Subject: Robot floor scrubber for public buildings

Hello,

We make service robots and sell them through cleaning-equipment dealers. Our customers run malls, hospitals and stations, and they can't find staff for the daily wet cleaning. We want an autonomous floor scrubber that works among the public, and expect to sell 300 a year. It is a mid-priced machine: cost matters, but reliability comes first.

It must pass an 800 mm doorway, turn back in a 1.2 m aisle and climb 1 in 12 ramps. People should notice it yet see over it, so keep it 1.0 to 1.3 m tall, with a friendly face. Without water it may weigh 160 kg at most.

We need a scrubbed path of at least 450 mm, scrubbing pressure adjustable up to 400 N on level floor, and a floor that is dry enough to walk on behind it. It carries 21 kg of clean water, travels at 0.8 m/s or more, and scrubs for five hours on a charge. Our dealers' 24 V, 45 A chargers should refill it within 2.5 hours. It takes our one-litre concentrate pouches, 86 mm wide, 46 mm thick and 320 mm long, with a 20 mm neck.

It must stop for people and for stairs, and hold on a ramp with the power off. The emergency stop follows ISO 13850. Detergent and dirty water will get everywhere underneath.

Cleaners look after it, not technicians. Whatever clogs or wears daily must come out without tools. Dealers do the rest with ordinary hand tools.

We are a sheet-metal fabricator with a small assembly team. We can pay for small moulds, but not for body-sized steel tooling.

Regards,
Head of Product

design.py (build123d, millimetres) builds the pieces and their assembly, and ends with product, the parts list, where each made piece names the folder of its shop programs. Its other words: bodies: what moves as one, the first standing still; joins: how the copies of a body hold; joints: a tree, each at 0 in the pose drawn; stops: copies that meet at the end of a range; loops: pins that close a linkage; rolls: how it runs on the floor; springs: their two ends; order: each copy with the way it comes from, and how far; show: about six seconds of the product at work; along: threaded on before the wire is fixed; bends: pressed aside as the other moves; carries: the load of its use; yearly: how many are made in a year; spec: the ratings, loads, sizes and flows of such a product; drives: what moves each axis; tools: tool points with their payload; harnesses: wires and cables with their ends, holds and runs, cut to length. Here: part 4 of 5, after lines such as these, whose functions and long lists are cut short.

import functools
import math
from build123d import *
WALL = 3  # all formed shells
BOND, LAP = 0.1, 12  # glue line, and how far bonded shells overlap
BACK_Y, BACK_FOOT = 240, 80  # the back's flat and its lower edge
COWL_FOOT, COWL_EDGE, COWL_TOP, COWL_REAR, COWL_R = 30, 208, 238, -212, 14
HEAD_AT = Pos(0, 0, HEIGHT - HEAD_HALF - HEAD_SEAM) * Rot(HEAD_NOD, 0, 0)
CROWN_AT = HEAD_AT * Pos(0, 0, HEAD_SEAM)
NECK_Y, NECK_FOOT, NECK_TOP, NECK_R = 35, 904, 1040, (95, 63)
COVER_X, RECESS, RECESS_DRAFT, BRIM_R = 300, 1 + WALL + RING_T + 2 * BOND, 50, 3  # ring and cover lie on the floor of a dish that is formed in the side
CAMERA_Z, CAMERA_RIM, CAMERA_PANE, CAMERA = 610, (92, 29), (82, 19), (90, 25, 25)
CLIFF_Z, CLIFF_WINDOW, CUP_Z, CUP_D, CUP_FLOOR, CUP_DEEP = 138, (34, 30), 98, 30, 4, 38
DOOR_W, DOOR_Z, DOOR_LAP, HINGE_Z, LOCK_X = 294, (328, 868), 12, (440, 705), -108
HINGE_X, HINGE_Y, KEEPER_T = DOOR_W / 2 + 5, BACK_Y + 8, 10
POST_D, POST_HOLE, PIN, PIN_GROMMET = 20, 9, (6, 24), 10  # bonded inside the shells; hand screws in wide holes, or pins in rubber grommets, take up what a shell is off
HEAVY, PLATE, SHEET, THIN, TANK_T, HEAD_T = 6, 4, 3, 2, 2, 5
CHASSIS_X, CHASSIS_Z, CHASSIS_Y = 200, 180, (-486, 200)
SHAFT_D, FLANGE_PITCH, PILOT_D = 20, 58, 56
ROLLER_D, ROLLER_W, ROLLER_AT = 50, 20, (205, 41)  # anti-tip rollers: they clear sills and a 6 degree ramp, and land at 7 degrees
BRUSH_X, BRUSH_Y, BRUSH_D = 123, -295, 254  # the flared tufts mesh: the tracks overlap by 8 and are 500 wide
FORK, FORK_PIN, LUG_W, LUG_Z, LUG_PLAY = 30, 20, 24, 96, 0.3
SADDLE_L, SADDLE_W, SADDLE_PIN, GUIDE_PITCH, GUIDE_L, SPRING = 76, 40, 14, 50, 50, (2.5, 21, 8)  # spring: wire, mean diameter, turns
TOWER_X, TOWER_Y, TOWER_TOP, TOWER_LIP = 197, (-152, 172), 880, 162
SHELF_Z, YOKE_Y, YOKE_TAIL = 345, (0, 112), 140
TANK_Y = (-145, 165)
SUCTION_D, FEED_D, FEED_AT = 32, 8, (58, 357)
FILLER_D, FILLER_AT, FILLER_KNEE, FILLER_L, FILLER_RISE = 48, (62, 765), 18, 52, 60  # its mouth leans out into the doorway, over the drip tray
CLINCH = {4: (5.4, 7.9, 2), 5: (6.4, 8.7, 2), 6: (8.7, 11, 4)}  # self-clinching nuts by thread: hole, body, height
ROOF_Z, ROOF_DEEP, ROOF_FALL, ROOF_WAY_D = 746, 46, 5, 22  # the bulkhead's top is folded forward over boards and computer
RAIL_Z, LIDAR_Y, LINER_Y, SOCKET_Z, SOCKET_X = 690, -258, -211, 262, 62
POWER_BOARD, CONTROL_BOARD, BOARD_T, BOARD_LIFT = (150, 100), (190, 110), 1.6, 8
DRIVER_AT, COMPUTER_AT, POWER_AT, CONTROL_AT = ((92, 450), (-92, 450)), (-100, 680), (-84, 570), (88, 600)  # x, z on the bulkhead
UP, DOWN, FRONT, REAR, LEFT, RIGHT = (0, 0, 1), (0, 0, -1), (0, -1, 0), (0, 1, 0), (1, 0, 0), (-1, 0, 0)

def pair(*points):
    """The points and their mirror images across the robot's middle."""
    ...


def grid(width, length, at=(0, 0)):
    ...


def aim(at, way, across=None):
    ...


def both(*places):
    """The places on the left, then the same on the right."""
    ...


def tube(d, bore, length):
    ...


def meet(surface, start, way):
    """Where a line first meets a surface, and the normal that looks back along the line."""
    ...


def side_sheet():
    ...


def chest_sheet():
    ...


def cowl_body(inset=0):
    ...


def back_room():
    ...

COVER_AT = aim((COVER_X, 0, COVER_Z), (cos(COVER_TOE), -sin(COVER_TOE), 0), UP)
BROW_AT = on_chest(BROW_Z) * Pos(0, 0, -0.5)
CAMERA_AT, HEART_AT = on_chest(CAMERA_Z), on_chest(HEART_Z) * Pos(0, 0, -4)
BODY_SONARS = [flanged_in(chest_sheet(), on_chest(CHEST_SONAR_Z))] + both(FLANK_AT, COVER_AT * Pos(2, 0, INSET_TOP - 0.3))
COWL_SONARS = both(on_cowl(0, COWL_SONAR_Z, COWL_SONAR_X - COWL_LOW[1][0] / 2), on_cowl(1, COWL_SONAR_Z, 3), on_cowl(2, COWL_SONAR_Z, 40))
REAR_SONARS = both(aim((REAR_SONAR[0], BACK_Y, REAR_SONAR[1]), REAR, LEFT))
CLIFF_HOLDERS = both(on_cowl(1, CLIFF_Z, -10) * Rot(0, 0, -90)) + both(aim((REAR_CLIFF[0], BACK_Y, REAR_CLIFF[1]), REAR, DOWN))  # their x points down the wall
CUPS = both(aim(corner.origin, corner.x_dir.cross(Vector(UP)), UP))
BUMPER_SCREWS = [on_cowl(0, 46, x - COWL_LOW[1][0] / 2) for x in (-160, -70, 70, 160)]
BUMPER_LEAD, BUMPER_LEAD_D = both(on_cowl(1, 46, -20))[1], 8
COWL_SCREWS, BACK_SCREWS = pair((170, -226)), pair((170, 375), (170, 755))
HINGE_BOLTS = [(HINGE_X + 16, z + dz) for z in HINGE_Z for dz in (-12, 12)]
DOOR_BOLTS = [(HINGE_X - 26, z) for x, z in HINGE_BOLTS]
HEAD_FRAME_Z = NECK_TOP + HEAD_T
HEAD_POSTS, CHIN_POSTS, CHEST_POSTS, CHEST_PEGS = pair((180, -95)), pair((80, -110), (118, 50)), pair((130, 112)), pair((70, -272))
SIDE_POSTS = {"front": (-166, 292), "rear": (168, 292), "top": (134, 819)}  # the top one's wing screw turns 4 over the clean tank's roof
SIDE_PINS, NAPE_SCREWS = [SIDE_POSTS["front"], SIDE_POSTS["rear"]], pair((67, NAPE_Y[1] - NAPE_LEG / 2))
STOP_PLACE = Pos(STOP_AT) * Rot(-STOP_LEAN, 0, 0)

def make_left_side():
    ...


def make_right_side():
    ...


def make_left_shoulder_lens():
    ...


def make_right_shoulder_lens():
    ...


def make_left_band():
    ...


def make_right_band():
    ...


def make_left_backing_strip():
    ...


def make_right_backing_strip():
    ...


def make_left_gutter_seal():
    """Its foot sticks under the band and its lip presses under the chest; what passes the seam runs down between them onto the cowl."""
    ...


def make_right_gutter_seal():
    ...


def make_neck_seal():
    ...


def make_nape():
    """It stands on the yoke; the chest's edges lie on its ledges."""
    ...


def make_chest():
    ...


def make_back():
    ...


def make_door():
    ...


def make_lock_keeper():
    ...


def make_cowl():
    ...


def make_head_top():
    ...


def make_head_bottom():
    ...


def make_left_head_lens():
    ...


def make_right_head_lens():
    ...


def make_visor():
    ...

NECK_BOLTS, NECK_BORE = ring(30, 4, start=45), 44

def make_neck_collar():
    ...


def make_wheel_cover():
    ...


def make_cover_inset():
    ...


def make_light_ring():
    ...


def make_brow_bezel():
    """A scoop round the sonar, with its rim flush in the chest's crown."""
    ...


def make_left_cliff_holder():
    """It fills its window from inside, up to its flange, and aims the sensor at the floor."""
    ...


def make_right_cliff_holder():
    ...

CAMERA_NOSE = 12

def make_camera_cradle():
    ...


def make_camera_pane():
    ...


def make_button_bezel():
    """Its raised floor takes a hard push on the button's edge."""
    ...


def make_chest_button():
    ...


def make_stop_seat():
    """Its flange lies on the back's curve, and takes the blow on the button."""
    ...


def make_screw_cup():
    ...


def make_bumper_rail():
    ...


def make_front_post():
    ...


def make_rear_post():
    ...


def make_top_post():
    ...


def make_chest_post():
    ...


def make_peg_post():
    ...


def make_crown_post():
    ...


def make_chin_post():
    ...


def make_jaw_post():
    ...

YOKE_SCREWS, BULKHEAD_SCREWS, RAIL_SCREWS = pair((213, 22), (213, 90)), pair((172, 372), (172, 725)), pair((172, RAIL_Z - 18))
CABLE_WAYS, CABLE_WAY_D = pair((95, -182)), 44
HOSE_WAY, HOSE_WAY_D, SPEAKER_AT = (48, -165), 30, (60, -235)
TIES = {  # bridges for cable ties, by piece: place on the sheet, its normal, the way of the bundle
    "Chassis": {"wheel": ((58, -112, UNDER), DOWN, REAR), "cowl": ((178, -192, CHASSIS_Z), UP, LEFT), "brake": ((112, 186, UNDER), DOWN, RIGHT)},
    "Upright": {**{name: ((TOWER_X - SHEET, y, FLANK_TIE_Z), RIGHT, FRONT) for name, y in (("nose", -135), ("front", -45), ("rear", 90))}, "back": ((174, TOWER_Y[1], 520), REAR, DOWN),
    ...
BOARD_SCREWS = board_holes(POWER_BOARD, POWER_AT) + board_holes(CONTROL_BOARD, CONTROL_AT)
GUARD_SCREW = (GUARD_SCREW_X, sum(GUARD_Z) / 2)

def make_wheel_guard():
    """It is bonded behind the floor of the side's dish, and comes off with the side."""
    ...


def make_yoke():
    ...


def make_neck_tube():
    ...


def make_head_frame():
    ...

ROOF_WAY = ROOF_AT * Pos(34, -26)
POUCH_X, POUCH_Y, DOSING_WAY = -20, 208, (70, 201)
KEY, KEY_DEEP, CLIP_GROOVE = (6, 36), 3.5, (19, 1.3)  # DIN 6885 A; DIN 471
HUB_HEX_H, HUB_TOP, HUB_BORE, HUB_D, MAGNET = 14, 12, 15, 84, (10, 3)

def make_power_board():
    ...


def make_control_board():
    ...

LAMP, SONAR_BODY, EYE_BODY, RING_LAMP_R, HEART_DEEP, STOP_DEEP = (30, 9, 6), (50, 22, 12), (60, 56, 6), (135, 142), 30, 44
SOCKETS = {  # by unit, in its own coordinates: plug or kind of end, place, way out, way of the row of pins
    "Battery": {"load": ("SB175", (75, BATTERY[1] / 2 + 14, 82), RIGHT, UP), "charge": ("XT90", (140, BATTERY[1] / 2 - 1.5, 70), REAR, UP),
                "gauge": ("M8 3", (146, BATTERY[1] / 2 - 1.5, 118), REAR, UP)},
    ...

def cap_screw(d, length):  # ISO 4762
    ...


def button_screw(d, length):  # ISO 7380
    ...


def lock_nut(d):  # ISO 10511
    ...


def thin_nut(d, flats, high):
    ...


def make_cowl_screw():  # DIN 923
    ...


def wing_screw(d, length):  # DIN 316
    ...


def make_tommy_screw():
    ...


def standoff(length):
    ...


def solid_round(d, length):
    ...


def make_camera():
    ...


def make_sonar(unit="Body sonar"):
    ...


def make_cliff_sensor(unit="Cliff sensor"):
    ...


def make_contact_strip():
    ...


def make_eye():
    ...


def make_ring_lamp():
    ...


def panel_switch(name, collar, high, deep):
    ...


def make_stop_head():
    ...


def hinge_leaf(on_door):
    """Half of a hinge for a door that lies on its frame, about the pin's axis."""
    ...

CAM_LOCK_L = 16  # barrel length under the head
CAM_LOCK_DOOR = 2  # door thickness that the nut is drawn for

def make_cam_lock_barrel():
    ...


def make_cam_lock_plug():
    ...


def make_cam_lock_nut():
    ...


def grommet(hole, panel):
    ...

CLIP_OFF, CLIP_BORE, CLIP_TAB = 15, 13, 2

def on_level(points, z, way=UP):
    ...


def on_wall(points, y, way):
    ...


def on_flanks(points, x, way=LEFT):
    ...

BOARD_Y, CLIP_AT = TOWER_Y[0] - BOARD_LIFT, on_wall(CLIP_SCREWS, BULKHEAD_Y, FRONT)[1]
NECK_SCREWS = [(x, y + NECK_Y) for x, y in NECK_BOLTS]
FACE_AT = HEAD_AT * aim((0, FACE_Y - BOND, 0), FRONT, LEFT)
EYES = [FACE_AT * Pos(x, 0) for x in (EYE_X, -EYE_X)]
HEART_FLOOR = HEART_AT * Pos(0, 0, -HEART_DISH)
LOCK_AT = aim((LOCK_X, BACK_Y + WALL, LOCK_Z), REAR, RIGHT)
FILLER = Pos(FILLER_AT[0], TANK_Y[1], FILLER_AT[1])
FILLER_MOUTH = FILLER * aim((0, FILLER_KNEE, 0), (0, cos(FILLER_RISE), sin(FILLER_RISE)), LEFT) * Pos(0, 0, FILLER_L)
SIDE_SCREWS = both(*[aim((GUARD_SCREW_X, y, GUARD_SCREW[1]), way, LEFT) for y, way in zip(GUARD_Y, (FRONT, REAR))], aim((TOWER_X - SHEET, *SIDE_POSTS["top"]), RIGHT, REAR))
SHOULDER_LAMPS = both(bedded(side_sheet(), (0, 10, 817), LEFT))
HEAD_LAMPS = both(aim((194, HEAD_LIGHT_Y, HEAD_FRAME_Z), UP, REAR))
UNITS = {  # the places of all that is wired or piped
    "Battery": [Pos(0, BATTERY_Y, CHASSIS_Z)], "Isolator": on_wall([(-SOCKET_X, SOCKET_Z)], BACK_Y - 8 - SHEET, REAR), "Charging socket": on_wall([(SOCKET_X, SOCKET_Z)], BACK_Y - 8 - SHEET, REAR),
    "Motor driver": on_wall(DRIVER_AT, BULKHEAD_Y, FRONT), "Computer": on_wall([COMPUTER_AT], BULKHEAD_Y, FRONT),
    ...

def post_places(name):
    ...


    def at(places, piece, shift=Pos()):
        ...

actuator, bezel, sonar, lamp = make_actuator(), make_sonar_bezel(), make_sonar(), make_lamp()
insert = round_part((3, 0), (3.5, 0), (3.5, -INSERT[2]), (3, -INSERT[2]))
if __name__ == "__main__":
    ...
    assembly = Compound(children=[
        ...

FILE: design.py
        *at(on_wall(BOARD_SCREWS, TOWER_Y[0], FRONT), tube(4.2, 3, BOARD_LIFT)),  # Board standoff
        *at(on_wall([POWER_AT], BOARD_Y, FRONT), make_power_board()),  # Power board
        *at(on_wall([CONTROL_AT], BOARD_Y, FRONT), make_control_board()),  # Control board
        *at(on_wall(BOARD_SCREWS, BOARD_Y - BOARD_T, FRONT), cap_screw(3, 6)),  # Board screw
        Pos(0, 0, TOWER_TOP) * make_yoke(),  # Yoke-1
        *at(on_level(YOKE_SCREWS, TOWER_TOP + PLATE), button_screw(6, 12)),  # Yoke screw
        Pos(0, NECK_Y, TOWER_TOP + PLATE) * make_neck_tube(),  # Neck tube-1
        *at(on_level(NECK_SCREWS, TOWER_TOP, DOWN) + on_level(NECK_SCREWS, HEAD_FRAME_Z), cap_screw(5, 16)),  # Neck screw
        Pos(0, NECK_Y, NECK_FOOT) * make_neck_collar(),  # Neck collar-1
        Pos() * make_neck_seal(),  # Neck seal-1
        Pos() * make_nape(),  # Nape-1
        *at(on_level(NAPE_SCREWS, TOWER_TOP, DOWN), button_screw(6, 12)),  # Nape screw
        Pos() * make_cowl(),  # Cowl-1
        *at(CUPS, make_screw_cup()),  # Screw cup
        *at(CUPS, wing_screw(5, 40), Pos(0, 0, -CUP_FLOOR)),  # Cup screw
        *at(on_level(COWL_SCREWS, CHASSIS_Z), standoff(COWL_TOP - WALL - CHASSIS_Z)),  # Cowl standoff
        *at(on_level(COWL_SCREWS, COWL_TOP - WALL), make_cowl_screw()),  # Cowl screw
        *at(COWL_SONARS, bezel),  # Black sonar bezel
        *at(COWL_SONARS, make_sonar("Cowl sonar")),  # Cowl sonar
        *at(CLIFF_HOLDERS[::2], make_left_cliff_holder()),  # Left cliff holder
        *at([place * Rot(0, 0, 180) for place in CLIFF_HOLDERS[1::2]], make_right_cliff_holder()),  # Right cliff holder
        *at(UNITS["Cliff sensor"], make_cliff_sensor()),  # Cliff sensor
        *at(UNITS["Rear cliff sensor"], make_cliff_sensor("Rear cliff sensor")),  # Rear cliff sensor
        Pos() * make_bumper_rail(),  # Bumper rail-1
        *at(BUMPER_SCREWS, button_screw(5, 12), aim((0, 0, -WALL), DOWN)),  # Bumper screw
        *at(UNITS["Contact strip"], make_contact_strip()),  # Contact strip
        Pos() * make_left_side(),  # Left side-1
        Pos() * make_right_side(),  # Right side-1
        Pos() * make_left_band(),  # Left band-1
        Pos() * make_right_band(),  # Right band-1
        Pos() * make_left_backing_strip(),  # Left backing strip-1
        Pos() * make_right_backing_strip(),  # Right backing strip-1
        Pos() * make_left_gutter_seal(),  # Left gutter seal-1
        Pos() * make_right_gutter_seal(),  # Right gutter seal-1
        *at([Pos(0, 0, GUARD_SCREW[1]) * Rot(0, turn, 0) for turn in (0, 180)], make_wheel_guard()),  # Wheel guard
        Pos() * make_left_shoulder_lens(),  # Left shoulder lens-1
        Pos() * make_right_shoulder_lens(),  # Right shoulder lens-1
        *at(SHOULDER_LAMPS, lamp),  # Shoulder lamp
        *at(both(COVER_AT), make_light_ring(), Pos(0, 0, BOND - RECESS)),  # Light ring
        *at(UNITS["Ring lamp"], make_ring_lamp()),  # Ring lamp
        *at(both(COVER_AT), make_wheel_cover()),  # Wheel cover
        *at(both(COVER_AT), make_cover_inset()),  # Cover inset
        *at(BODY_SONARS + REAR_SONARS, bezel),  # White sonar bezel
        BROW_AT * make_brow_bezel(),  # Brow bezel-1
        *at(UNITS["Body sonar"], sonar),  # Body sonar
        *at(REAR_SONARS, sonar),  # Rear sonar
        *at(post_places("front"), make_front_post()),  # Front post
        *at(post_places("rear"), make_rear_post()),  # Rear post
        *at(post_places("top"), make_top_post()),  # Top post
        *at(on_flanks([SIDE_POSTS["top"]], TOWER_X, RIGHT) + on_level(CHEST_POSTS + NAPE_SCREWS, TOWER_TOP + PLATE, DOWN), insert),  # Post insert
        *at(on_flanks(SIDE_PINS, TOWER_X), grommet(PIN_GROMMET, SHEET)),  # Pin grommet
        *at(on_flanks(SIDE_PINS, TOWER_X + 2 - PIN[1] / 2), solid_round(*PIN)),  # Side pin
        *at(SIDE_SCREWS, wing_screw(6, 12)),  # Side screw
        Pos() * make_chest(),  # Chest-1
        *at(post_places("chest"), make_chest_post()),  # Chest post
        *at(on_level(CHEST_POSTS, TOWER_TOP, DOWN), make_tommy_screw()),  # Chest screw
        *at(post_places("peg"), make_peg_post()),  # Peg post
        *at(on_level(CHEST_PEGS, SHELF_Z - 8), solid_round(*PIN)),  # Chest peg
        CAMERA_AT * make_camera_cradle(),  # Camera cradle-1
        CAMERA_AT * Pos(0, 0, -5) * make_camera_pane(),  # Camera pane-1
        *at(UNITS["Depth camera"], make_camera()),  # Depth camera
        *at([CAMERA_AT * p for p in on_level(pair((22.5, 0)), -CAMERA_NOSE - CAMERA[2] - 3.5, DOWN)], cap_screw(3, 6)),  # Camera screw
        HEART_AT * make_button_bezel(),  # Button bezel-1
        HEART_FLOOR * panel_switch("Chest switch", 25, 1, HEART_DEEP),  # Chest switch-1
        HEART_FLOOR * Pos(0, 0, -2.2) * solid_round(18, 5.2),  # Chest switch plunger-1
        HEART_FLOOR * Pos(0, 0, -8) * thin_nut(22, 26, 4),  # Chest switch nut-1
        HEART_FLOOR * Pos(0, 0, 3) * make_chest_button(),  # Chest button-1
        Pos() * make_back(),  # Back-1
        *at(on_wall(BACK_SCREWS, TOWER_Y[1], REAR), standoff(BACK_Y - WALL - TOWER_Y[1])),  # Back standoff
        *at(on_wall(BACK_SCREWS, BACK_Y, REAR), button_screw(5, 12)),  # Back screw
        STOP_PLACE * make_stop_seat(),  # Stop seat-1
        STOP_PLACE * panel_switch("Stop button", 29.5, 11, STOP_DEEP),  # Stop button-1
        STOP_PLACE * make_stop_head(),  # Stop button head-1
        STOP_PLACE * Pos(0, 0, -8) * thin_nut(22, 26, 4),  # Stop button nut-1
        Pos() * make_door(),  # Door-1
        *at([Pos(HINGE_X, HINGE_Y, z) for z in HINGE_Z], hinge_leaf(on_door=False)),  # Hinge frame leaf
        *at([Pos(HINGE_X, HINGE_Y, z) for z in HINGE_Z], hinge_leaf(on_door=True)),  # Hinge door leaf
        *at(on_wall(HINGE_BOLTS, BACK_Y + 4, REAR) + on_wall(DOOR_BOLTS, BACK_Y + WALL + 4, REAR), button_screw(4, 12)),  # Hinge screw
        *at(on_wall(HINGE_BOLTS, BACK_Y - WALL, FRONT) + on_wall(DOOR_BOLTS, BACK_Y, FRONT), lock_nut(4)),  # Hinge nut
        LOCK_AT * Pos(DOOR_W / 2 + LOCK_X, 0, -CAM_LOCK_L) * make_lock_keeper(),  # Lock keeper-1
        LOCK_AT * make_cam_lock_barrel(),  # Lock body-1
        LOCK_AT * Pos(0, 0, CAM_LOCK_DOOR - WALL) * make_cam_lock_nut(),  # Lock nut-1
        LOCK_AT * make_cam_lock_plug(),  # Lock plug-1
        HEAD_AT * make_head_bottom(),  # Head bottom-1
        HEAD_AT * make_left_head_lens(),  # Left head lens-1
        HEAD_AT * make_right_head_lens(),  # Right head lens-1
        *at(HEAD_LAMPS, lamp),  # Head lamp
        *at(post_places("chin"), make_chin_post()),  # Chin post
        *at(post_places("jaw"), make_jaw_post()),  # Jaw post
        Pos(0, 0, NECK_TOP) * make_head_frame(),  # Head frame-1
        *at(on_level(CHIN_POSTS, HEAD_FRAME_Z), button_screw(5, 16)),  # Chin screw
        CROWN_AT * make_head_top(),  # Head top-1
        *at(post_places("crown"), make_crown_post()),  # Crown post
        *at(on_level(HEAD_POSTS, NECK_TOP, DOWN), button_screw(5, 16)),  # Crown screw
        FACE_AT * make_visor(),  # Visor-1
        *at(EYES, make_eye()),  # Eye display
    ])

# ---------------------------------------------------------------- wiring and hoses
# +24V: battery 24 V 105 Ah with an 80 A fuse, by AWG6 over the isolator's 63 A breaker to the power board; all loads at their ratings take 59 A.
# The charging socket goes to the battery's own charge port, which is dead until a charger feeds it: 45 A put back a shift's 95 Ah in about 2 hours.
# +24V_LEFT, +24V_RIGHT (30 A each): the two motor drivers. Each runs one wheel motor with its Hall sensors, encoder and brake, and one brush motor with its Hall sensors.
# +24V_FAN (15 A): the turbine, and +24V_TOOL (5 A) for the control board's four bridges (lift actuators with potentiometers, pump, valve).
# These rails hang on relays, which the controller precharges and watches. One contact of the stop button, the charging socket's interlock and the switches of both brakes' hand releases
# lie in the coils' circuit: with a brake released the robot doesn't arm.
# The button's other contact feeds RUN, the drivers' safe-torque-off inputs. Either way alone stops the wheels and lets their spring brakes close.
# FORWARD needs both loops of the contact strip, one at 24 V and one at 0 V, and the controller compares them: a bump brakes the robot and bars forward drive, and it can still back away.
# +24V_LOGIC (5 A) stays on: computer (depth camera on USB, lidar on Ethernet, speaker) and control board (level switches, chest button). CAN links both with the drivers
# and with the battery's gauge, which counts its charge: the robot turns home at 10%.
# +24V_AUX (1 A): lidar and relay coils. +24V_DRIVERS (1 A): the drivers' logic. +24V_BUS (1.1 A) with RS-485: sonars, cliff sensors, lamps and eyes, in chains for back, sides, chest and head.
# +24V_COWL (0.5 A): the cowl's sensors, which are potted onto their chain; the only plug over the brushes is a sealed one.
SIDES = ((1, "Left", LEFT, RIGHT), (2, "Right", RIGHT, LEFT))  # copy, name, outward, inward
CUT_LENGTHS = {  # of each harness, from stop to stop along its runs
    "Left driver feed": [270], "Right driver feed": [120], "Computer feed": [80], "Board link": [60], "Left CAN": [100], "Right CAN": [120], "Computer CAN": [85],
    "Left wheel": [55, 60, 135, 175, 245], "Left brush": [55, 60, 135, 205], "Left side feed": [180, 175], "Right wheel": [49, 55, 135, 175, 245], "Right brush": [50, 55, 135, 205],
    "Right side feed": [380, 175], "Lidar cable": [340, 160], "Camera cable": [255], "Chest feed": [220], "Brow sonar": [135, 150, 135], "Left eye": [95, 160], "Eye bridge": [140],
    "Right eye": [95, 160], "Battery lead": [66, 165, 48, 135, 140, 93, 235, 145, 20, 110, 75], "Charging lead": [78], "Left safety": [170], "Right safety": [80],
    "Left rear cliff sensor": [145], "Rear bridge": [135, 122, 122, 135], "Right rear sonar": [145], "Left nozzle hose": [57], "Right nozzle hose": [160],
    "Main loom": [65, 80, 100, 120, 115, 100, 90, 80, 80, 100, 95, 145, 235, 80, 145, 115, 155, 165, 130, 75, 115, 175, 240, 70, 110, 80, 70, 225, 165, 200, 110, 215, 120, 205, 70, 95],
    "Top loom": [95, 85, 160, 80, 80, 90, 80, 75, 100, 105, 155, 150, 215, 155, 255, 515, 140], "Cowl loom": [225, 120, 115, 32], "Left corner sonar": [95], "Left cliff sensor": [60],
    "Left front sonar": [100], "Left flank sonar": [105, 110], "Left ring lamp": [145, 155], "Left wheel sonar": [105], "Right corner sonar": [95], "Right cliff sensor": [60],
    "Right front sonar": [100], "Right flank sonar": [105, 110], "Right ring lamp": [145, 155], "Right wheel sonar": [105], "Cowl bridge": [85, 85], "Tank hose": [78],
    "Strainer hose": [85], "Pump hose": [175, 340, 136, 410], "Dosing hose": [150], "Button lead": [330],
}
LABEL = "printed label at plug and socket"
ENDS = {f"{unit}-{k} {name}": {"on": f"{unit}-{k}", "by": plug, "at": list(mouth.origin), "out": list(mouth.z_dir), "row": list(mouth.x_dir), "keyed": LABEL}
        for unit, places in UNITS.items() for k, place in enumerate(places, 1) for name, (plug, *seat) in SOCKETS[unit].items() for mouth in [Plane(place * aim(*seat))]}
ENDS |= {f"{board} J{k}": {"board": f"{board} board-1", "ref": f"J{k}", "keyed": LABEL} for board, count in (("Power", 14), ("Control", 19)) for k in range(1, count + 1)}
ENDS |= {f"Power {ref}": {"board": "Power board-1", "ref": ref, "by": "ring M5", "out": RIGHT} for ref in ("J1", "J13")}
COWL_PLUG = (-238, -228, 146)  # all the cowl's wires part here, just inside the right side's notch
ENDS |= {"plug": {"by": "Deutsch 8", "at": COWL_PLUG, "out": FRONT, "row": UP, "mates": "Main loom.socket", "fitted_in_place": True},
         "socket": {"by": "Deutsch 8", "at": COWL_PLUG, "out": REAR, "row": UP, "mates": "Cowl loom.plug"}}
COLOURS = ("red", "black", "yellow", "green", "blue", "white", "grey", "brown", "violet")
BUS, CAN, HALL = ("+24V_BUS", "GND", "BUS_A", "BUS_B"), ("CAN_H", "CAN_L", "GND"), ("5V", "0V", "HALL_U", "HALL_V", "HALL_W")
COWL_BUS = (("+24V_COWL", *BUS[1:]), "AWG26", 0.2)


def handed(k, point):
    """A point or direction on the left (1), or its mirror image on the right (2)."""
    return pair(tuple(point))[k - 1]


def tie(piece, name, bundle, k=1):
    at, out, along = TIES[piece][name]
    copy = f"{SIDES[k - 1][1]} upright-1" if piece == "Upright" else f"{piece}-1"
    return {"name": f"{name} tie {k}", "tie": copy, "at": handed(k, Vector(at) + Vector(out) * (bundle / 2 + 0.2)), "along": handed(k, along)}


def fork(name, at, along):
    return {"name": f"{name} fork", "at": at, "along": along}


def tape(copy, shell, start, way, along, k=1, bundle=2.4):
    """A patch of tape where a line from inside meets a shell."""
    point, inward = meet(Shell(shell.faces()), start, way)
    return {"name": "tape at {:.0f} {:.0f} {:.0f}".format(*handed(k, point)), "by": "tape", "on": copy, "at": handed(k, point + inward * (bundle / 2 + 0.2)), "along": handed(k, inward.cross(Vector(along)).cross(inward).normalized())}


def head_tape(k):
    return {"name": "tape", "by": "tape", "on": "Head frame-1", "at": handed(k, (140, -80, HEAD_FRAME_Z + 1.4)), "along": handed(k, (-0.6, -0.8, 0))}


def harness(name, after, runs, wires=(), cables=(), cover=None, later=None):
    """A run lists ends by name, holds, and points to lead it by. later: ends and holds that are closed at another step."""
    ends, holds, laid, lengths = {}, {}, [], iter(CUT_LENGTHS.get(name, [0] * 99))
    for run in runs:
        via = []
        for stop in run:
            if isinstance(stop, tuple):
                via.append(list(stop))
                continue
            label, words, kind = (stop, ENDS[stop], ends) if isinstance(stop, str) else (stop["name"], stop, holds)
            kind[label] = {key: value for key, value in words.items() if key != "name"} | ({"after": later[label]} if label in (later or ()) else {})
            via += [label] if stop is run[-1] else [label, next(lengths)]
        laid.append({"via": via, "cover": cover} if cover else via)
    return {"name": name, "after": after, "ends": ends, "holds": holds, "runs": laid, "wires": list(wires), "cables": list(cables)}


def pin_to_pin(a, b, nets, size, amps, colours=COLOURS, skip=0):
    return [[net, f"{a}.{pin}", f"{b}.{pin + skip}", f"{size} {colour}", amps] for pin, (net, colour) in enumerate(zip(nets, colours), 1)]


def link(name, after, run, *wiring, cover="twisted"):
    """Twisted wires from one plug to another."""
    return harness(name, after, [run], pin_to_pin(run[0], run[-1], *(wiring or (BUS, "AWG26", 0.3))), cover=cover)


def ready_made(name, after, run, kind, d, **more):
    return harness(name, after, [run], cables=[{"kind": kind, "d": d, "from": run[0], "to": run[-1], **more}])


def side_harnesses(k, side, *_):
    p, driver = functools.partial(handed, k), f"Motor driver-{k}"
    wheel, brush, panel = f"Wheel gear motor-{k} lead", f"Brush gear motor-{k} lead", f"Shoulder lamp-{k}"
    wheel_fork, brush_fork = fork("wheel", p((101, -172, 352)), DOWN), fork("brush", p((85, -176, 352)), DOWN)
    nets = lambda motor, names: [f"{side}_{motor}_{name}".upper() for name in names]
    front, corner, flank = (f"Cowl sonar-{3 * k - j}" for j in (2, 1, 0))
    upper, lower = ("AB", "BA")[k - 1]
    on_panel = lambda y, z: tape(f"{side} side-1", side_sheet(), (0, y, z), LEFT, DOWN, k)
    return [
        harness(f"{side} wheel", "@electronics",
                [[f"{driver} wheel", wheel_fork], [f"{driver} encoder", wheel_fork],
                 [wheel_fork, tie("Slot liner", "motor", 10, k), p((103, -188, 180)), p((92, -176, 150)), p((68, -146, 156)), tie("Chassis", "wheel", 10, k), p((70, -20, 166)), p((96, 65, 132)), wheel]],
                pin_to_pin(f"{driver} wheel", wheel, nets("wheel", "UVW"), "AWG14 silicone", 13, COLOURS[2:])
                + pin_to_pin(f"{driver} encoder", wheel, nets("wheel", (*HALL, "A", "B", "BRAKE", "BRAKE_0V")), "AWG26", 0.4, skip=3), cover="braid"),
        harness(f"{side} brush", "@electronics",
                [[f"{driver} brush", brush_fork], [f"{driver} Hall", brush_fork], [brush_fork, tie("Slot liner", "brush", 8, k), p((90, -190, 180)), p((112, -172, 135)), p((BRUSH_X, -200, 107)), brush]],
                pin_to_pin(f"{driver} brush", brush, nets("brush", "UVW"), "AWG16 silicone", 10, COLOURS[2:]) + pin_to_pin(f"{driver} Hall", brush, nets("brush", HALL), "AWG26 silicone", 0.1, skip=3), cover="braid"),
        link(f"{side} corner sonar", "Contact strip-1", [f"{flank} B", f"{corner} A"], *COWL_BUS),
        link(f"{side} cliff sensor", "Contact strip-1", [f"{corner} B", p((164, -490, 162)), f"Cliff sensor-{k} {upper}"], *COWL_BUS),
        link(f"{side} front sonar", "Contact strip-1", [f"Cliff sensor-{k} {lower}", p((160, -487, 150)), p((122, -485, 172)), f"{front} A"], *COWL_BUS),
        link(f"{side} side feed", "@electronics", [f"Control J{14 + k}", *[(-20, -212, 622), (-150, -208, 622)] * (k - 1), p((190, -178, 635)), p((203, -145, 665)),
                                                  tie("Upright", "side", 2.4, k), p((215, -85, 800)), f"{panel} B"]),
        link(f"{side} flank sonar", panel, [f"{panel} A", p((243, 37, 801)), on_panel(38, 720), p((243, 42, 645)), f"Body sonar-{2 * k} B"]),
        link(f"{side} ring lamp", panel, [f"Body sonar-{2 * k} A", p((240, -42, 605)), on_panel(-25, 500), f"Ring lamp-{k} A"]),
        link(f"{side} wheel sonar", panel, [f"Ring lamp-{k} B", f"Body sonar-{2 * k + 1} A"])]


def cowl_wires(bus, strip, plug):
    """The returns of the contact strip's loops lie at the plug's far end, away from the supplies."""
    ends = [f"{end}.{pin}" for end in (bus, strip) for pin in range(1, 5)]
    return [[net, end, f"{plug}.{pin}", f"AWG22 {colour}", 0.2] for net, end, pin, colour in zip((*COWL_BUS[0], *STRIP), ends, (1, 2, 3, 6, 7, 4, 5, 8), COLOURS)]


def main_loom():
    row, high, low = tie("Bulkhead", "row", 5), tie("Bulkhead", "high", 9), tie("Bulkhead", "low", 9)
    left, right = (fork(side, handed(k, (96, -193, 330)), DOWN) for k, side, *_ in SIDES)
    tail, brakes, releases = fork("tail", (181, 184, 283), REAR), tie("Chassis", "brake", 3), [f"Wheel gear motor-{k} release" for k in (1, 2)]
    on_tank = {"name": "tape", "by": "tape", "on": "Clean tank rear-1", "at": (146, TANK_Y[1] + 1.8, 480), "along": UP}
    runs = [["Control J7", (124, -184, 545), row], ["Control J8", (138, -186, 542), row], ["Control J13", (154, -188, 540), row], [row, (40, -162, 526), high],
            ["Control J5", (58, -186, 545), high], ["Control J6", (40, -186, 545), high], ["Control J14", (22, -184, 545), high], ["Power J9", (-30, -184, 525), high],
            ["Power J8", (-16, -186, 535), high], ["Power J12", (-26, -192, 538), high], ["Power J14", (-44, -184, 518), high], ["Control J19", (80, -192, 544), (30, -182, 524), high],
            ["Computer-1 sound", (-22, -190, 655), (-8, -222, 600), (0, -190, 535), high], [high, low],
            [low, (8, -180, 385), (9, -240, 375), "Lidar-1 supply"], [low, (12, -180, 382), (22, -225, 368), "Speaker-1 lead"],
            [low, (25, -180, 385), (80, -197, 372), left], [low, (-20, -180, 385), (-80, -197, 372), right],
            [right, tie("Slot liner", "loom", 5.4, 2), tie("Chassis", "cowl", 5.4, 2), (-220, -188, 184), (-238, -174, 164), "socket"],
            [left, (112, -186, 300), (165, -176, 290), tie("Upright", "lead", 6), tie("Upright", "tail", 6), tail],
            [tail, (165, 208, 284), "Charging socket-1 interlock"], [tail, (212, 208, 270), "Rear sonar-1 A"],
            [tail, (166, 206, 298), "Battery-1 gauge"], [tail, (180, 202, 312), (176, 196, 350), (152, 180, 400), on_tank, (140, 174, 570), "Pump-1 lead"],
            [tail, (188, 204, 262), (186, 207, 195), (165, 206, 170), (140, 190, 173), brakes], [brakes, (78, 200, 168), (56, 218, 145), releases[0]],
            [brakes, (60, 188, 169), (-10, 188, 166), (-46, 216, 145), releases[1]],
            [left, (60, -200, 275), tie("Slot liner", "valve", 3.6), (82, -186, 184), (84, -186, 150), (84, -215, 112), "Water valve-1 lead"],
            [right, (-88, -186, 296), "Actuator-1 end"], [right, (-112, -190, 298), (-127, -168, 291), "Actuator-2 side"]]
    wires = [("Control J5", "Actuator-1 end", ("DECK_A", "DECK_B", "+3V3", "DECK_POT", "GND"), "AWG22 flex", 1.6), ("Control J6", "Actuator-2 side", ("WIPER_A", "WIPER_B", "+3V3", "WIPER_POT", "GND"), "AWG22 flex", 1.6),
             ("Control J7", "Pump-1 lead", ("PUMP_A", "PUMP_B"), "AWG22", 0.7), ("Control J8", "Water valve-1 lead", ("VALVE_A", "VALVE_B"), "AWG22 flex", 0.2),
             ("Control J13", "Rear sonar-1 A", BUS, "AWG26", 0.1), ("Control J19", "Battery-1 gauge", CAN, "AWG26", 0.05, ("yellow", "green", "black")),
             ("Power J12", "Charging socket-1 interlock", ("STOP_LINK", "CHARGER_LINK"), "AWG24", 0.2, ("orange", "brown")),
             ("Power J9", "Lidar-1 supply", ("+24V_AUX", "GND"), "AWG26", 0.2), ("Computer-1 sound", "Speaker-1 lead", ("SOUND_P", "SOUND_N"), "AWG26", 0.8)]
    chain = [[net, *ends, "AWG24 orange", 0.2] for net, *ends in (("CHARGER_LINK", "Power J14.1", f"{releases[0]}.1"), ("BRAKE_LINK", f"{releases[0]}.2", f"{releases[1]}.1"), ("COIL_HIGH", f"{releases[1]}.2", "Power J14.2"))]
    return harness("Main loom", "@electronics", runs, [wire for group in wires for wire in pin_to_pin(*group)] + chain + cowl_wires("Control J14", "Power J8", "socket"), cover="braid")


def top_loom():
    crest, power, tanks = tie("Bulkhead", "crest", 8), fork("power", (-30, -232, 590), UP), fork("tanks", (-40, -144, 776), RIGHT)
    roof = fork("roof", (34, -176, 762), UP)
    runs = [["Power J4", (-46, -222, 548), power], ["Power J7", (-28, -215, 562), power], [power, (12, -205, 650), crest],
            ["Control J9", (28, -184, 655), crest], ["Control J10", (38, -184, 655), crest], ["Control J11", (64, -184, 655), crest], ["Control J18", (52, -184, 655), crest],
            [crest, tuple(ROOF_WAY.position), roof], [roof, (16, -156, 786), tanks], [tanks, (-78, -140, 805), "Turbine-1 lead"], [tanks, (-110, -142, 788), (-155, -128, 788), "Full switch-1 lead"],
            [roof, (46, -150, 817), (64, -115, 840), "Empty switch-1 lead"],
            [tanks, (-160, -146, 778), (-188, -122, 782), tie("Upright", "slope", 4, 2), tie("Upright", "top", 4, 2), (-186, 125, 846), (-150, 156, 862), (-70, 156, 866), "Stop button-1 contacts"],
            [roof, (20, -140, 796), (10, -60, 818), (2, 20, 845), (0, NECK_Y, 900), (0, NECK_Y, 1020), (20, NECK_Y + 3, 1058), tie("Head frame", "head", 3.4), (180, 42, 1048), "Head lamp-1 A"]]
    wires = [("Power J4", "Turbine-1 lead", ("GND", "+24V_FAN"), "AWG16 silicone", 8.5, ("black", "red")), ("Control J9", "Turbine-1 lead", ("FAN_PWM", "GND"), "AWG26", 0.01, ("blue", "black"), 2),
             ("Control J10", "Full switch-1 lead", ("FULL", "GND"), "AWG26", 0.01), ("Control J11", "Empty switch-1 lead", ("EMPTY", "GND"), "AWG26", 0.01),
             ("Power J7", "Stop button-1 contacts", ("+24V_AUX", "STOP_LINK", "+24V_AUX", "RUN"), "AWG24", 0.2, ("red", "orange", "yellow", "white")), ("Control J18", "Head lamp-1 A", BUS, "AWG26", 0.2)]
    return harness("Top loom", "@neck", runs, [wire for group in wires for wire in pin_to_pin(*group)], cover="braid", later={"head tie 1": "@head", "Head lamp-1 A": "@head"})


def cowl_loom():
    on_wall, branch = tape("Cowl-1", cowl_body(WALL), (0, -400, 146), LEFT, REAR, 2, 4), fork("cowl", (-238, -285, 146), REAR)
    runs = [["Contact strip-1 lead", *[tuple((BUMPER_LEAD * Pos(0, 0, z)).position) for z in (12, 0, -14)], (-216, -452, 100), on_wall, branch],
            ["Cowl sonar-6 A", (-238, -280, 176), (-222, -284, 164), (-224, -308, 152), branch], [branch, "plug"]]
    return harness("Cowl loom", "Contact strip-1", runs, cowl_wires("Cowl sonar-6 A", "Contact strip-1 lead", "plug"), cover="sleeve")


POLES, REAR_FORK, INLET_FORK = ("black", "red"), fork("rear", (-135, 188, 262), RIGHT), fork("inlet", (-187, -163, 532), UP)
STRIP, SAFETY = ("RUN", "EDGE_HIGH", "EDGE_LOW", "GND"), (("RUN", "FORWARD", "GND", "+24V_DRIVERS"), "AWG26", 0.15, ("brown", "violet", "black", "red"))
BATTERY_CLIP = {"name": "clip", "by": "Cable clip-1", "at": list((CLIP_AT * Pos(-CLIP_OFF, 0, CLIP_BORE / 2 + 1.5)).position), "along": UP}
HARNESSES = [
    harness("Battery lead", "Clip screw-1",
            [["Battery-1 load", "Isolator-1 in"], ["Battery-1 load", (-60, 174, 262), REAR_FORK], ["Isolator-1 out", REAR_FORK],
             [REAR_FORK, (-176, 168, 262), tie("Upright", "rear", 13, 2), tie("Upright", "front", 13, 2), tie("Upright", "nose", 13, 2), (-160, -182, 268), (-116, -186, 305), (-108, -185, 345),
              tie("Bulkhead", "inlet", 13), (-182, -164, 440), BATTERY_CLIP, INLET_FORK], [INLET_FORK, (-196, -172, 580), "Power J1"], [INLET_FORK, (-186, -170, 562), "Power J13"]],
            [["BATTERY", "Battery-1 load.2", "Isolator-1 in.1", "AWG6 silicone red", 59], ["+24V", "Isolator-1 out.1", "Power J1.1", "AWG6 silicone red", 59],
             ["GND", "Battery-1 load.1", "Power J13.1", "AWG6 silicone black", 59]], later=dict.fromkeys(("Isolator-1 in", "Isolator-1 out"), "Socket screw-1")),  # bolted on at the bench
    harness("Charging lead", "@sockets", [["Battery-1 charge", (132, 204, 255), "Charging socket-1 poles"]], pin_to_pin("Battery-1 charge", "Charging socket-1 poles", ("CHARGE_0V", "CHARGE"), "AWG8 silicone", 45, POLES)),
    link("Left driver feed", "Board screw-1", ["Power J3", (-70, -222, 530), (40, -215, 522), (102, -185, 526), "Motor driver-1 supply"], ("GND", "+24V_LEFT"), "AWG12 silicone", 23, POLES),
    link("Right driver feed", "Board screw-1", ["Power J2", (-115, -214, 532), (-90, -208, 522), (-72, -184, 520), "Motor driver-2 supply"], ("GND", "+24V_RIGHT"), "AWG12 silicone", 23, POLES),
    link("Computer feed", "Board screw-1", ["Power J5", (-17, -196, 612), (-18, -186, 636), "Computer-1 supply"], ("+24V_LOGIC", "GND"), "AWG20", 1.3),
    link("Board link", "Board screw-1", ["Power J6", (-9, -200, 583), "Control J1"], ("+24V_LOGIC", "+24V_TOOL", "ARM", "RAILS", "GND", "GND", "STOP_OK", "BUMPER_OK", "BUMPER_HIT", "FILL"), "AWG20", 3,
         ("red", "orange", "yellow", "grey", "black", "black", "white", "violet", "brown", "blue")),
    link("Left safety", "Board screw-1", ["Power J10", (-60, -196, 522), (10, -205, 512), (40, -184, 512), "Motor driver-1 safety"], *SAFETY),
    link("Right safety", "Board screw-1", ["Power J11", (-150, -194, 530), (-142, -182, 510), "Motor driver-2 safety"], *SAFETY),
    link("Left CAN", "Board screw-1", ["Control J2", (118, -196, 548), (138, -185, 515), "Motor driver-1 CAN"], CAN, "AWG26", 0.05, ("yellow", "green", "black")),
    link("Right CAN", "Board screw-1", ["Control J3", (4, -198, 545), (-38, -190, 512), "Motor driver-2 CAN"], CAN, "AWG26", 0.05, ("yellow", "green", "black")),
    link("Computer CAN", "Board screw-1", ["Control J4", (4, -184, 655), (-20, -181, 675), "Computer-1 CAN"], CAN, "AWG26", 0.05, ("yellow", "green", "black")),
    main_loom(), top_loom(), cowl_loom(), *[item for side in SIDES for item in side_harnesses(*side)],
    link("Cowl bridge", "Contact strip-1", ["Cowl sonar-4 D", (-55, -480, 203), tape("Cowl-1", cowl_body(WALL), (0, -400, 198), FRONT, LEFT), (55, -480, 203), "Cowl sonar-1 C"], *COWL_BUS),
    ready_made("Lidar cable", "@electronics", ["Computer-1 lidar", (4, -200, 690), (8, -238, 640), (-10, -238, 555), (-12, -175, 505), tie("Bulkhead", "data", 4), (-12, -180, 412), (-9, -235, 402), "Lidar-1 data"],
               "Cat6 slim patch cable", 4),
    ready_made("Camera cable", "@electronics", ["Computer-1 camera", (40, -195, 715), (90, -235, 665), (95, -268, 620), "Depth camera-1 data"], "USB cable", 4, amps=0.9),
    link("Chest feed", "@electronics", ["Control J17", (125, -200, 630), (90, -265, 555), "Body sonar-1 A"]),
    link("Button lead", "@electronics", ["Control J12", (150, -205, 625), (110, -235, 610), (75, -218, 690), (34, -214, 741), (20, -196, 754), (9, -180, 752), "Chest switch-1 contacts"], ("+24V_BUS", "HEART", "BUTTON", "GND"), "AWG26", 0.05, ("red", "white", "yellow", "black")),
    link("Brow sonar", "Chest peg-1", ["Body sonar-1 B", (-65, -296, 555), *[tape("Chest-1", chest_sheet(), (-80, 0, z), FRONT, UP) for z in (640, 770)], (-60, -165, 828), "Body sonar-6 B"]),
    link("Left eye", "@head", ["Head lamp-1 B", head_tape(1), (80, -125, 1065), "Eye display-1 A"]),
    link("Eye bridge", "Eye display-1", ["Eye display-1 B", (45, -176, 1062), (-45, -176, 1062), "Eye display-2 A"]),
    link("Right eye", "@head", ["Head lamp-2 B", head_tape(2), (-80, -125, 1065), "Eye display-2 B"]),
    link("Left rear cliff sensor", "Rear sonar-2", ["Rear sonar-1 B", (118, 222, 250), (150, 222, 238), (192, 224, 236), "Rear cliff sensor-1 A"]),
    link("Rear bridge", "Rear sonar-2", ["Rear cliff sensor-1 B", (194, 222, 205), (170, 228, 172), *[tape("Back-1", back_room(), (x, BACK_Y - 20, 165), REAR, way, k) for x, k, way in ((120, 1, RIGHT), (0, 1, RIGHT), (120, 2, LEFT))],
                                         (-170, 228, 172), (-194, 222, 205), "Rear cliff sensor-2 A"]),
    link("Right rear sonar", "Rear sonar-2", ["Rear cliff sensor-2 B", (-192, 224, 236), (-150, 222, 238), (-118, 222, 250), "Rear sonar-2 B"]),
    ready_made("Tank hose", "Feed nut-1", ["Tap-1 outlet", "Strainer-1 inlet"], "PU hose 8x6", FEED_D),
    ready_made("Strainer hose", "Feed nut-1", ["Strainer-1 outlet", "Pump-1 inlet"], "PU hose 8x6", FEED_D),
    ready_made("Pump hose", "Chemical pouch-1", ["Pump-1 outlet", (135, 180, 620), (170, 178, 575), tie("Upright", "back", 6), (186, 182, 375), (171, 178, 320), (170, 162, 276), (178, 135, 263), tie("Upright", "rear", 6),
                                                tie("Upright", "front", 6), (176, -92, 240), (120, -104, 200), (62, -118, 208), (48, -150, 216), (*HOSE_WAY, CHASSIS_Z), (54, -152, 125), (50, -176, 88),
                                                "Water valve-1 inlet"], "PU hose 6x4", 6),
    ready_made("Left nozzle hose", "Valve screw-1", ["Water valve-1 left", "Nozzle-1 inlet"], "PU hose 6x4", 6),
    ready_made("Right nozzle hose", "Valve screw-1", ["Water valve-1 right", (0, -227, 82), (-70, -231, 82), "Nozzle-2 inlet"], "PU hose 6x4", 6),
    ready_made("Dosing hose", "Chemical pouch-1", ["Chemical pouch-1 outlet", (48, 203, 712), (*DOSING_WAY, RAIL_Z), "Pump-1 dosing"], "PU hose 4x2.5", 4)]


# ---------------------------------------------------------------- what the pieces are
WHITE, GREY, BLACK, OPAL, POWDER, BRIGHT = "#eef0ec paint", "#8f969e paint", "#0c0c0f plastic", "#d6dde2 plastic", "#232426 paint", "stainless steel"
STEEL, STAINLESS, ALLOY, SHEET_ALLOY = "mild steel S235", "stainless steel 304", "aluminium 6061-T6", "aluminium 5052-H32"
TANKS = ((1, "Recovery"), (2, "Clean"))


def made(material, finish, *names):
    return {name: {"folder": name.lower().replace(" ", "_"), "material": material, "finish": finish} for name in names}


def standard(what, *names):
    return {name: {"bought": what, "finish": BRIGHT} for name in names}


def unit(what, material, finish, grams, *threads, **more):
    return {"bought": what, "material": material, "finish": finish, "grams": grams, **({"threads": list(threads)} if threads else {}), **more}


def thread(d, z0, z1, at=(0, 0), male=False, pitch=None):
    return {"male": male, "d": d, "pitch": pitch or {3: 0.5, 4: 0.7, 5: 0.8, 6: 1, 8: 1.25}[d], "from": [*at, z0], "to": [*at, z1]}


WHEEL_DRIVE = "brushless gear motor 24 V 250 W 2500 rpm, flat hollow-shaft gearbox 30:1, 2 N m spring brake with latching hand release and its sealed monitoring switch (opens on release), 1024-line encoder, IP65 with brake and encoder"
BRUSH_DRIVE = "brushless planetary gear motor 24 V 200 W, 15:1, 200 rpm, 8 N m, Hall sensors, IP65"
LIFT_DRIVE = "electric linear actuator 24 V, 750 N, 10 mm/s, stroke 75, potentiometer and end switches, IP65"
FRONT_CASTOR = "stainless swivel castor, top plate 77 x 67, 75 x 25 polyurethane, 75 kg"
SUPPORT_CASTOR = "stainless swivel castor, stem M6 x 15, 25 x 12 polyurethane, 15 kg"
FILLER_UNIT, TAP = "weld-on stainless filler neck 48, bent 60 degrees, with vented screw cap", "quarter-turn angle shut-off valve, plated brass, 8 mm compression inlet, 8 mm push-in outlet"
DRIVE_WHEEL, BRUSH = "drive wheel 250 x 50, polyurethane on aluminium, bore 20 with keyway", "disc brush 10 inch, hexagon 40, with steel ring for magnets"
PUSH_SWITCH, STOP_SWITCH = "panel push button 22 mm, momentary, raised, spring return, lit 24 V", "sealed one-piece emergency stop switch IP65, M22, mushroom 40, latching, 2 NC, with socket"
STRETCH_HOSE = "stretch hose 32 mm, polyurethane on a spring-wire helix, with moulded-on rubber cuffs"
DOOR_HINGE, DOOR_LOCK = "offset hinge 40 x 58, polyamide, steel pin", "cam lock 19 x 16, cam 35, 2 keys, keyed alike"

PIECES = {
    **made(STEEL, POWDER, "Chassis", "Nose rib", "Battery stop", "Shelf lug", "Castor post", "Bumper stay", "Cowl stay", "Left upright", "Right upright", "Shelf", "Slot liner", "Yoke", "Socket panel",
           "Wheel guard", "Front guard stay", "Rear guard stay"),
    **made(STAINLESS, BRIGHT, "Deck", "Deck mast", "Lift link", "Squeegee arm", "Squeegee lug", "Switch boss", "Suction spigot", "Front strap", "Rear strap", "Standpipe", "Feed spigot", "Drain spigot", "Pipe stay", "Debris basket", "Hose rail",
           "Squeegee bar", "Squeegee carrier", "Roll lug", "Drip tray", "Tray end", "Tray pipe", *[f"{tank} tank {part}" for k, tank in TANKS for part in ("floor", "front", "rear", "top")]),
    **made("stainless steel 303", BRIGHT, "Wheel shaft"),
    **made(ALLOY, "aluminium", "Bearing housing", "Brush hub", "Spring saddle", "Neck tube"),
    **made(SHEET_ALLOY, "aluminium", "Bulkhead", "Head frame"),
    **made("aluminium 6063-T6", POWDER, "Bumper rail"),
    **made("acetal (POM)", "#e6e6e0 plastic", "Squeegee body"),
    **made("rubber NR", "#d8d2bc rubber", "Front blade"),
    **made("rubber NR", "#a3283a rubber", "Rear blade"),
    **made("ABS", WHITE, "Chest", "Left side", "Right side", "Back", "Door", "Head top", "Head bottom", "Neck collar", "Wheel cover", "Button bezel", "Brow bezel", "Camera cradle", "Nape"),
    **made("ABS", GREY, "Left band", "Right band", "Cover inset"),
    **made("ABS", BLACK, "Cowl", "Screw cup", "Left cliff holder", "Right cliff holder"),
    **made("ABS", "#e8e4d4 plastic", "Front post", "Rear post", "Top post", "Chest post", "Peg post", "Crown post", "Chin post", "Jaw post", "Lock keeper", "Left backing strip", "Right backing strip"),
    **made("ABS", "#f0c818 plastic", "Stop seat"),
    **made("resin", "#3d9fd6 plastic", "Left shoulder lens", "Right shoulder lens"),
    **made("resin", OPAL, "Left head lens", "Right head lens"),
    **made("acrylic", OPAL, "Light ring", "Chest button"),
    **made("acrylic", BLACK, "Visor", "Camera pane"),
    **made("acrylic", "clear", "Recovery tank lid"),
    **made("FR4", "green", "Power board", "Control board"),
    "White sonar bezel": {"folder": "sonar_bezel", "material": "ABS", "finish": "#d9dcd9 plastic"},
    "Black sonar bezel": {"folder": "sonar_bezel", "material": "ABS", "finish": BLACK},
    **standard("ISO4762 M3x6", "Board screw", "Camera screw", "Speaker screw"),
    **standard("ISO4762 M4x8", "Valve screw", "Liner screw", "Unit screw"),
    **standard("ISO4762 M4x45", "Blade screw"),
    **standard("ISO4762 M5x8", "Bulkhead screw", "Hose rail screw"),
    **standard("ISO4762 M5x10", "Clip screw"),
    **standard("ISO4762 M5x16", "Neck screw"),
    **standard("ISO4017 M6x12", "Battery screw", "Socket panel screw"),
    **standard("ISO4762 M6x12", "Upright screw", "Shelf screw", "Tank screw"),
    **standard("ISO4762 M6x14", "Motor screw"),
    **standard("ISO4762 M8x30", "Housing screw"),
    **standard("ISO7380 M4x10", "Socket screw", "Lidar screw"),
    **standard("ISO7380 M4x12", "Hinge screw", "Tray screw"),
    **standard("ISO7380 M5x12", "Hub screw", "Bumper screw", "Back screw"),
    **standard("ISO7380 M5x16", "Chin screw", "Crown screw"),
    **standard("ISO7380 M6x12", "Yoke screw", "Nape screw"),
    **standard("ISO7380 M8x16", "Castor screw"),
    **standard("ISO7380 M8x20", "Wheel screw"),
    **standard("ISO10511 M4", "Tray nut", "Hinge nut"),
    **standard("DIN466 M4", "Blade nut"),
    **standard("ISO7040 M5", "Actuator nut", "Saddle nut", "Turbine nut", "Feed nut"),
    **standard("DIN466 M5", "Hatch nut"),
    **standard("ISO7040 M6", "Roll nut", "Link nut"),
    **standard("ISO7040 M8", "Castor nut"),
    **standard("ISO4035 M6", "Guide nut", "Arm nut", "Support nut"),
    **standard("ISO4032 M8", "Roller nut"),
    **{f"Clinch nut M{d}": {"bought": f"CLINCH M{d}", "finish": "zinc steel"} for d in CLINCH},
    **standard("STANDOFF M3x8", "Board standoff"),
    **standard("BEARING 6204", "Bearing outer ring", "Bearing inner ring"),
    **standard("MAGNET 10x3", "Magnet"),
    **{name: {"bought": "INSERT M6x12.7", "finish": "brass"} for name in ("Squeegee insert", "Post insert")},
    "Chest screw": unit("tommy screw M6 x 16 with collar and fixed bar 44, stainless", BRIGHT, BRIGHT, 36, thread(6, 0, -16, male=True)),
    "Squeegee screw": unit("wing screw M6 x 16, DIN 316, stainless", BRIGHT, BRIGHT, 16, thread(6, 0, -16, male=True)),  # low enough to turn under the side's edge with the squeegee lifted
    "Side screw": unit("wing screw M6 x 12, DIN 316, stainless, with a locking patch", BRIGHT, BRIGHT, 15, thread(6, 0, -12, male=True)),
    "Cup screw": unit("wing screw M5 x 40, DIN 316, stainless", BRIGHT, BRIGHT, 13, thread(5, 0, -40, male=True)),
    "Cowl screw": unit("slotted pan head screw with shoulder M5 x 4, DIN 923, stainless", BRIGHT, BRIGHT, 4, thread(5, 0, -7, male=True)),
    "Roller pin": unit("shoulder screw 10 x 20, M8, ISO 7379, stainless", BRIGHT, BRIGHT, 28, thread(8, -ROLLER_W, -ROLLER_W - 13, male=True)),
    "Anti-tip roller": unit("nylon wheel 50 x 17, plain bore 10, 100 kg", "PA6", "dark grey plastic", 36),
    "Suction gasket": unit("closed-cell foam gasket 33 x 22 x 3, EPDM", "foam", "black rubber", 0.2),
    "Filler neck": unit(FILLER_UNIT, STAINLESS, BRIGHT, 230, thread(FILLER_D, 0, 0, male=True, pitch=3) | {end: list((FILLER.inverse() * FILLER_MOUTH * Pos(0, 0, z)).position) for end, z in (("from", 0), ("to", -16))}),
    "Clean tank lid": unit(FILLER_UNIT, "PP", "#1f6fc0 plastic", 19, thread(FILLER_D, 0, -14, pitch=3)),
    "Tap": unit(TAP, "brass", "chrome", 65), "Tap handle": unit(TAP, "acetal", "blue plastic", 4),
    "Strainer": unit("water strainer, 80 mesh, clear bowl that unscrews by hand, push-in ports 8 mm", "PP", "#cfe0e8 plastic", 50),
    **{f"{side} gutter seal": unit("self-adhesive gutter and lip seal profile 28 x 6, 900 long, EPDM", "rubber EPDM", "#8f969e rubber", 90) for side in ("Left", "Right")},
    "Neck seal": unit("self-adhesive closed-cell sponge tape 5 x 5, 560 long, EPDM, light grey", "foam", "#b4b8b8 rubber", 3),
    "Hatch gasket": unit("self-adhesive closed-cell foam strip 8 x 4.5, 510 long, EPDM", "foam", "black rubber", 3),
    **{name: unit(f"shoulder screw 8 x {length}, M6, ISO 7379, stainless", BRIGHT, BRIGHT, 8 + 0.4 * length, thread(6, -length, -length - 11, male=True))
       for name, length in (("Link pin", 10), ("Arm pin", 10), ("Roll pin", FORK), ("Spring guide", GUIDE_L))},
    "Deck spring": unit("compression spring, wire 2.5, outside 23.5, free length 52, 6.1 N/mm, ends closed and ground", "stainless spring steel 301", BRIGHT, 20),
    **{name: unit("grooved pin 6 x 24, half length grooved, ISO 8745, stainless", BRIGHT, BRIGHT, 5) for name in ("Chest peg", "Side pin")},
    **{name: unit("weld stud M5 x 16, ISO 13918 PT, stainless", STAINLESS, BRIGHT, 2.5, thread(5, 1, 16, male=True)) for name in ("Turbine stud", "Hatch stud", "Feed stud")},
    **{name: unit("spacer washer 7 x 14 x 3, stainless", BRIGHT, BRIGHT, 2.7) for name in ("Turbine spacer", "Hatch spacer")},
    "Turbine gasket": unit("self-adhesive closed-cell foam gasket 130 x 70 x 4.5, EPDM", "foam", "black rubber", 6),
    "Switch seal": unit("flat sealing washer 20 x 27 x 2, EPDM", "rubber EPDM", "black rubber", 0.6),
    "Exhaust hose": unit("rubber hose 33 x 41, 240 long", "rubber EPDM", "black rubber", 120),
    "Cable clip": unit("P-clip 13 mm for M5, nylon", "PA6", "black plastic", 1.5),
    **{name: unit(f"shoulder screw 6 x {length}, M5, ISO 7379, stainless", BRIGHT, BRIGHT, 4 + 0.22 * length, thread(5, -length, -length - 9.5, male=True))
       for name, length in (("Actuator pin", FORK), ("Saddle pin", SADDLE_W))},
    **{name: unit("flanged plain bush 8 x 10 x 7.5, flange 15, plastic", "PA6", "dark grey plastic", 0.4) for name in ("Link bush", "Arm bush")},
    **{name: unit(f"hexagon standoff M5 x {length}, male-female, stainless", BRIGHT, BRIGHT, 0.42 * length, thread(5, 0, -6, male=True), thread(5, length, length - 12))
       for name, length in (("Cowl standoff", COWL_TOP - WALL - CHASSIS_Z), ("Back standoff", BACK_Y - WALL - TOWER_Y[1]))},
    "Wheel washer": unit("shaft end washer 8.4 x 30 x 4, stainless", BRIGHT, BRIGHT, 20),
    "Hub washer": unit("shaft end washer 5.3 x 20 x 3, stainless", BRIGHT, BRIGHT, 7),
    "Wheel key": unit(f"parallel key DIN6885 A {KEY[0]} x {KEY[0]} x {KEY[1]}, stainless", BRIGHT, BRIGHT, 10),
    "Brush key": unit("parallel key DIN6885 A 5 x 5 x 20, stainless", BRIGHT, BRIGHT, 3.7),
    "Circlip": unit("shaft circlip DIN 471 20 x 1.2, groove 19 x 1.3", "spring steel", "blackened steel", 1.3),
    "Shaft seal": unit("rotary shaft seal 25 x 47 x 7, type A, nbr", "rubber NBR", "black rubber", 16),
    **{name: unit(f"rubber grommet for a {d} mm hole, {d} x {d - 4}, {t} mm panel", "rubber EPDM", "black rubber", 4)
       for name, d, t in (("Grommet", CABLE_WAY_D, PLATE), ("Hose grommet", HOSE_WAY_D, PLATE), ("Neck grommet", NECK_BORE, HEAD_T + WALL),
                          ("Roof grommet", ROOF_WAY_D, SHEET), ("Pin grommet", PIN_GROMMET, SHEET), ("Rail grommet", PIN_GROMMET, THIN))},
    "Castor plate": unit(FRONT_CASTOR, BRIGHT, BRIGHT, 153), "Castor fork": unit(FRONT_CASTOR, BRIGHT, BRIGHT, 194), "Castor wheel": unit(FRONT_CASTOR, "polyurethane", "grey plastic", 87),
    "Support castor stem": unit(SUPPORT_CASTOR, BRIGHT, BRIGHT, 26, thread(6, 0, 15, male=True)), "Support castor fork": unit(SUPPORT_CASTOR, BRIGHT, BRIGHT, 40),
    "Support castor wheel": unit(SUPPORT_CASTOR, "polyurethane", "grey plastic", 7),
    "Wheel gear motor": unit(WHEEL_DRIVE, "aluminium and steel", "#3a3d42 paint", 5200, *[thread(8, 0, -20, p) for p in grid(FLANGE_PITCH, FLANGE_PITCH)]),
    "Wheel motor output": unit(WHEEL_DRIVE, "steel", "steel", 290),
    "Wheel": unit(DRIVE_WHEEL, "aluminium", POWDER, 1320), "Tyre": unit(DRIVE_WHEEL, "polyurethane", "black rubber", 830),
    "Brush gear motor": unit(BRUSH_DRIVE, "aluminium and steel", "#3a3d42 paint", 2900), "Brush motor shaft": unit(BRUSH_DRIVE, BRIGHT, BRIGHT, 120, thread(5, 1 - HUB_HEX_H, 15 - HUB_HEX_H)),
    "Brush back": unit(BRUSH, "PP and steel", "dark grey plastic", 620), "Bristles": unit(BRUSH, "PP bristle", "#30343a plastic", 180),
    "Actuator": unit(LIFT_DRIVE, "aluminium and zinc", "aluminium", 700), "Actuator rod": unit(LIFT_DRIVE, "aluminium", "aluminium", 115),
    "Nozzle": unit("elbow nozzle M6 for 6 mm hose", "acetal", "blue plastic", 4, thread(6, 0, -8, male=True)),
    "Water valve": unit("solenoid water valve 24 V 5 W, closed at rest, two outlets for 6 mm hose", "PA6 and copper", "blue plastic", 110),
    "Pump": unit("self-priming diaphragm pump 24 V 15 W, 1 l/min, IP65, with chemical dosing inlet, on rubber feet", "PP and steel", "black plastic", 420),
    "Suction hose": unit(STRETCH_HOSE, "TPU", "grey plastic", 70), "Hose cuff": unit(STRETCH_HOSE, "rubber EPDM", "black rubber", 13),
    "Drain hose": unit("drain hose 25 mm with elbow and stopper", "rubber EPDM", "black rubber", 130),
    "Hose clamp": unit("worm-drive hose clip 25-40, stainless", BRIGHT, BRIGHT, 16),
    "Chemical pouch": unit("cleaning concentrate pouch 1 l with hose cap", "LDPE", "#bfe3d0 plastic", 1040),
    "Turbine": unit("brushless bypass suction turbine 24 V 200 W, 9 kPa, tangential outlet 35, with driver", "aluminium and steel", "#3a3d42 paint", 1700),
    "Float shut-off": unit("ball float shut-off with flange and twist-off cage", "PP", "white plastic", 110),
    "Full switch": unit("reed float switch M20, stem 80", "PP", "white plastic", 20, thread(20, 0, -18, male=True, pitch=1.5)),
    "Empty switch": unit("reed float switch M20, stem 440", "PP", "white plastic", 45, thread(20, 0, -18, male=True, pitch=1.5)),
    "Battery": unit("LiFePO4 battery 24 V 105 Ah, 8 cells, steel case, with BMS protection, charge-counting gauge on CAN, reverse-blocking charge port, thermistor and 80 A fuse", "steel and cells", "#27496d paint", 22000),
    "Isolator": unit("battery isolator switch with 63 A circuit breaker, 48 V, IP65, M6 studs with boots", "PA6", "red plastic", 140, *[thread(4, 0, -10, p) for p in pair((24, 0))]),
    "Socket cap": unit("rubber cap 33 with pull tab", "rubber EPDM", "black rubber", 5),
    "Charging socket": unit("panel charging socket 2-pole 50 A, with an interlock contact that the plug opens", "PA6", "black plastic", 90, *[thread(4, 0, -10, p) for p in pair((24, 0))]),
    "Motor driver": unit("two-channel brushless motor driver 24 V, 2 x 15 A (30 A peak), CAN, separate logic supply, brake output, safe-torque-off and forward-enable inputs", "aluminium", "#2a2c30 paint", 480),
    "Computer": unit("fanless navigation computer 24 V 30 W with 4G and Wi-Fi modem", "aluminium", "aluminium", 750),
    "Lidar": unit("2D lidar 270 degrees, 25 m, 24 V 4 W, Ethernet", "aluminium and PC", "black plastic", 250, *[thread(4, 0, -9, p) for p in grid(44, 44)]),
    "Depth camera": unit("stereo depth camera 90 x 25 x 25, USB-C", "aluminium", "dark grey paint", 72, *[thread(3, 0, 6, p) for p in pair((22.5, 0))]),

    **{name: unit("waterproof twin ultrasonic sensor 24 V, RS-485, white", "ABS", "#f4f4f2 plastic", 22) for name in ("Body sonar", "Rear sonar")},
    "Cowl sonar": unit("twin ultrasonic sensor 24 V, RS-485, black, IP67, potted leads", "ABS", "#26262a plastic", 22),
    "Cliff sensor": unit("infrared time-of-flight cliff sensor 24 V, RS-485, IP67, potted leads", "PC", "#2c2c32 plastic", 12),
    "Rear cliff sensor": unit("infrared time-of-flight cliff sensor 24 V, RS-485", "PC", "#2c2c32 plastic", 12),
    "Contact strip": unit("safety contact edge 22 x 430, two normally closed loops, IP67, self-adhesive", "rubber EPDM", "#34363a rubber", 190),
    "Eye display": unit("round blue LED matrix module 48 mm, 24 V 1 W, RS-485", "FR4", "#1e9bff plastic", 25),
    **{name: unit("self-adhesive LED module 24 V 0.5 W, RGB, RS-485", "FR4", "white plastic", 3) for name in ("Shoulder lamp", "Head lamp")},
    "Ring lamp": unit("self-adhesive LED ring 284 mm, 24 V 4 W, RGB, RS-485", "FR4", "white plastic", 25),
    "Speaker": unit("splash-proof speaker 52 square, 8 ohm 5 W", "steel", "black paint", 110),
    "Chest switch": unit(PUSH_SWITCH, BRIGHT, BRIGHT, 25, thread(22, 0, -14, male=True, pitch=1)), "Chest switch plunger": unit(PUSH_SWITCH, BRIGHT, BRIGHT, 5),
    "Chest switch nut": unit(PUSH_SWITCH, BRIGHT, BRIGHT, 6, thread(22, 0, 4, pitch=1)),
    "Stop button": unit(STOP_SWITCH, "PA6", "black plastic", 35, thread(22, 0, -14, male=True, pitch=1)), "Stop button head": unit(STOP_SWITCH, "PA6", "red plastic", 14),
    "Stop button nut": unit(STOP_SWITCH, "PA6", "grey plastic", 2, thread(22, 0, 4, pitch=1)),
    "Hinge frame leaf": unit(DOOR_HINGE, "PA6", "grey plastic", 9), "Hinge door leaf": unit(DOOR_HINGE, "PA6", "grey plastic", 7),
    "Lock body": unit(DOOR_LOCK, "zinc", "chrome", 17.6, thread(19, 0, -16, male=True, pitch=1)), "Lock nut": unit(DOOR_LOCK, "zinc steel", "zinc steel", 3.2, thread(19, -2, -5, pitch=1)),
    "Lock plug": unit(DOOR_LOCK, "zinc", "chrome", 22.5),
}


# ---------------------------------------------------------------- how they are joined and move
def copies(name, first, last=None):
    """Copies 1 to first, or first to last."""
    return [f"{name}-{k}" for k in (range(first, last + 1) if last else range(1, first + 1))]


def share(name, k, count):
    """The k-th set of count copies."""
    return copies(name, (k - 1) * count + 1, k * count)
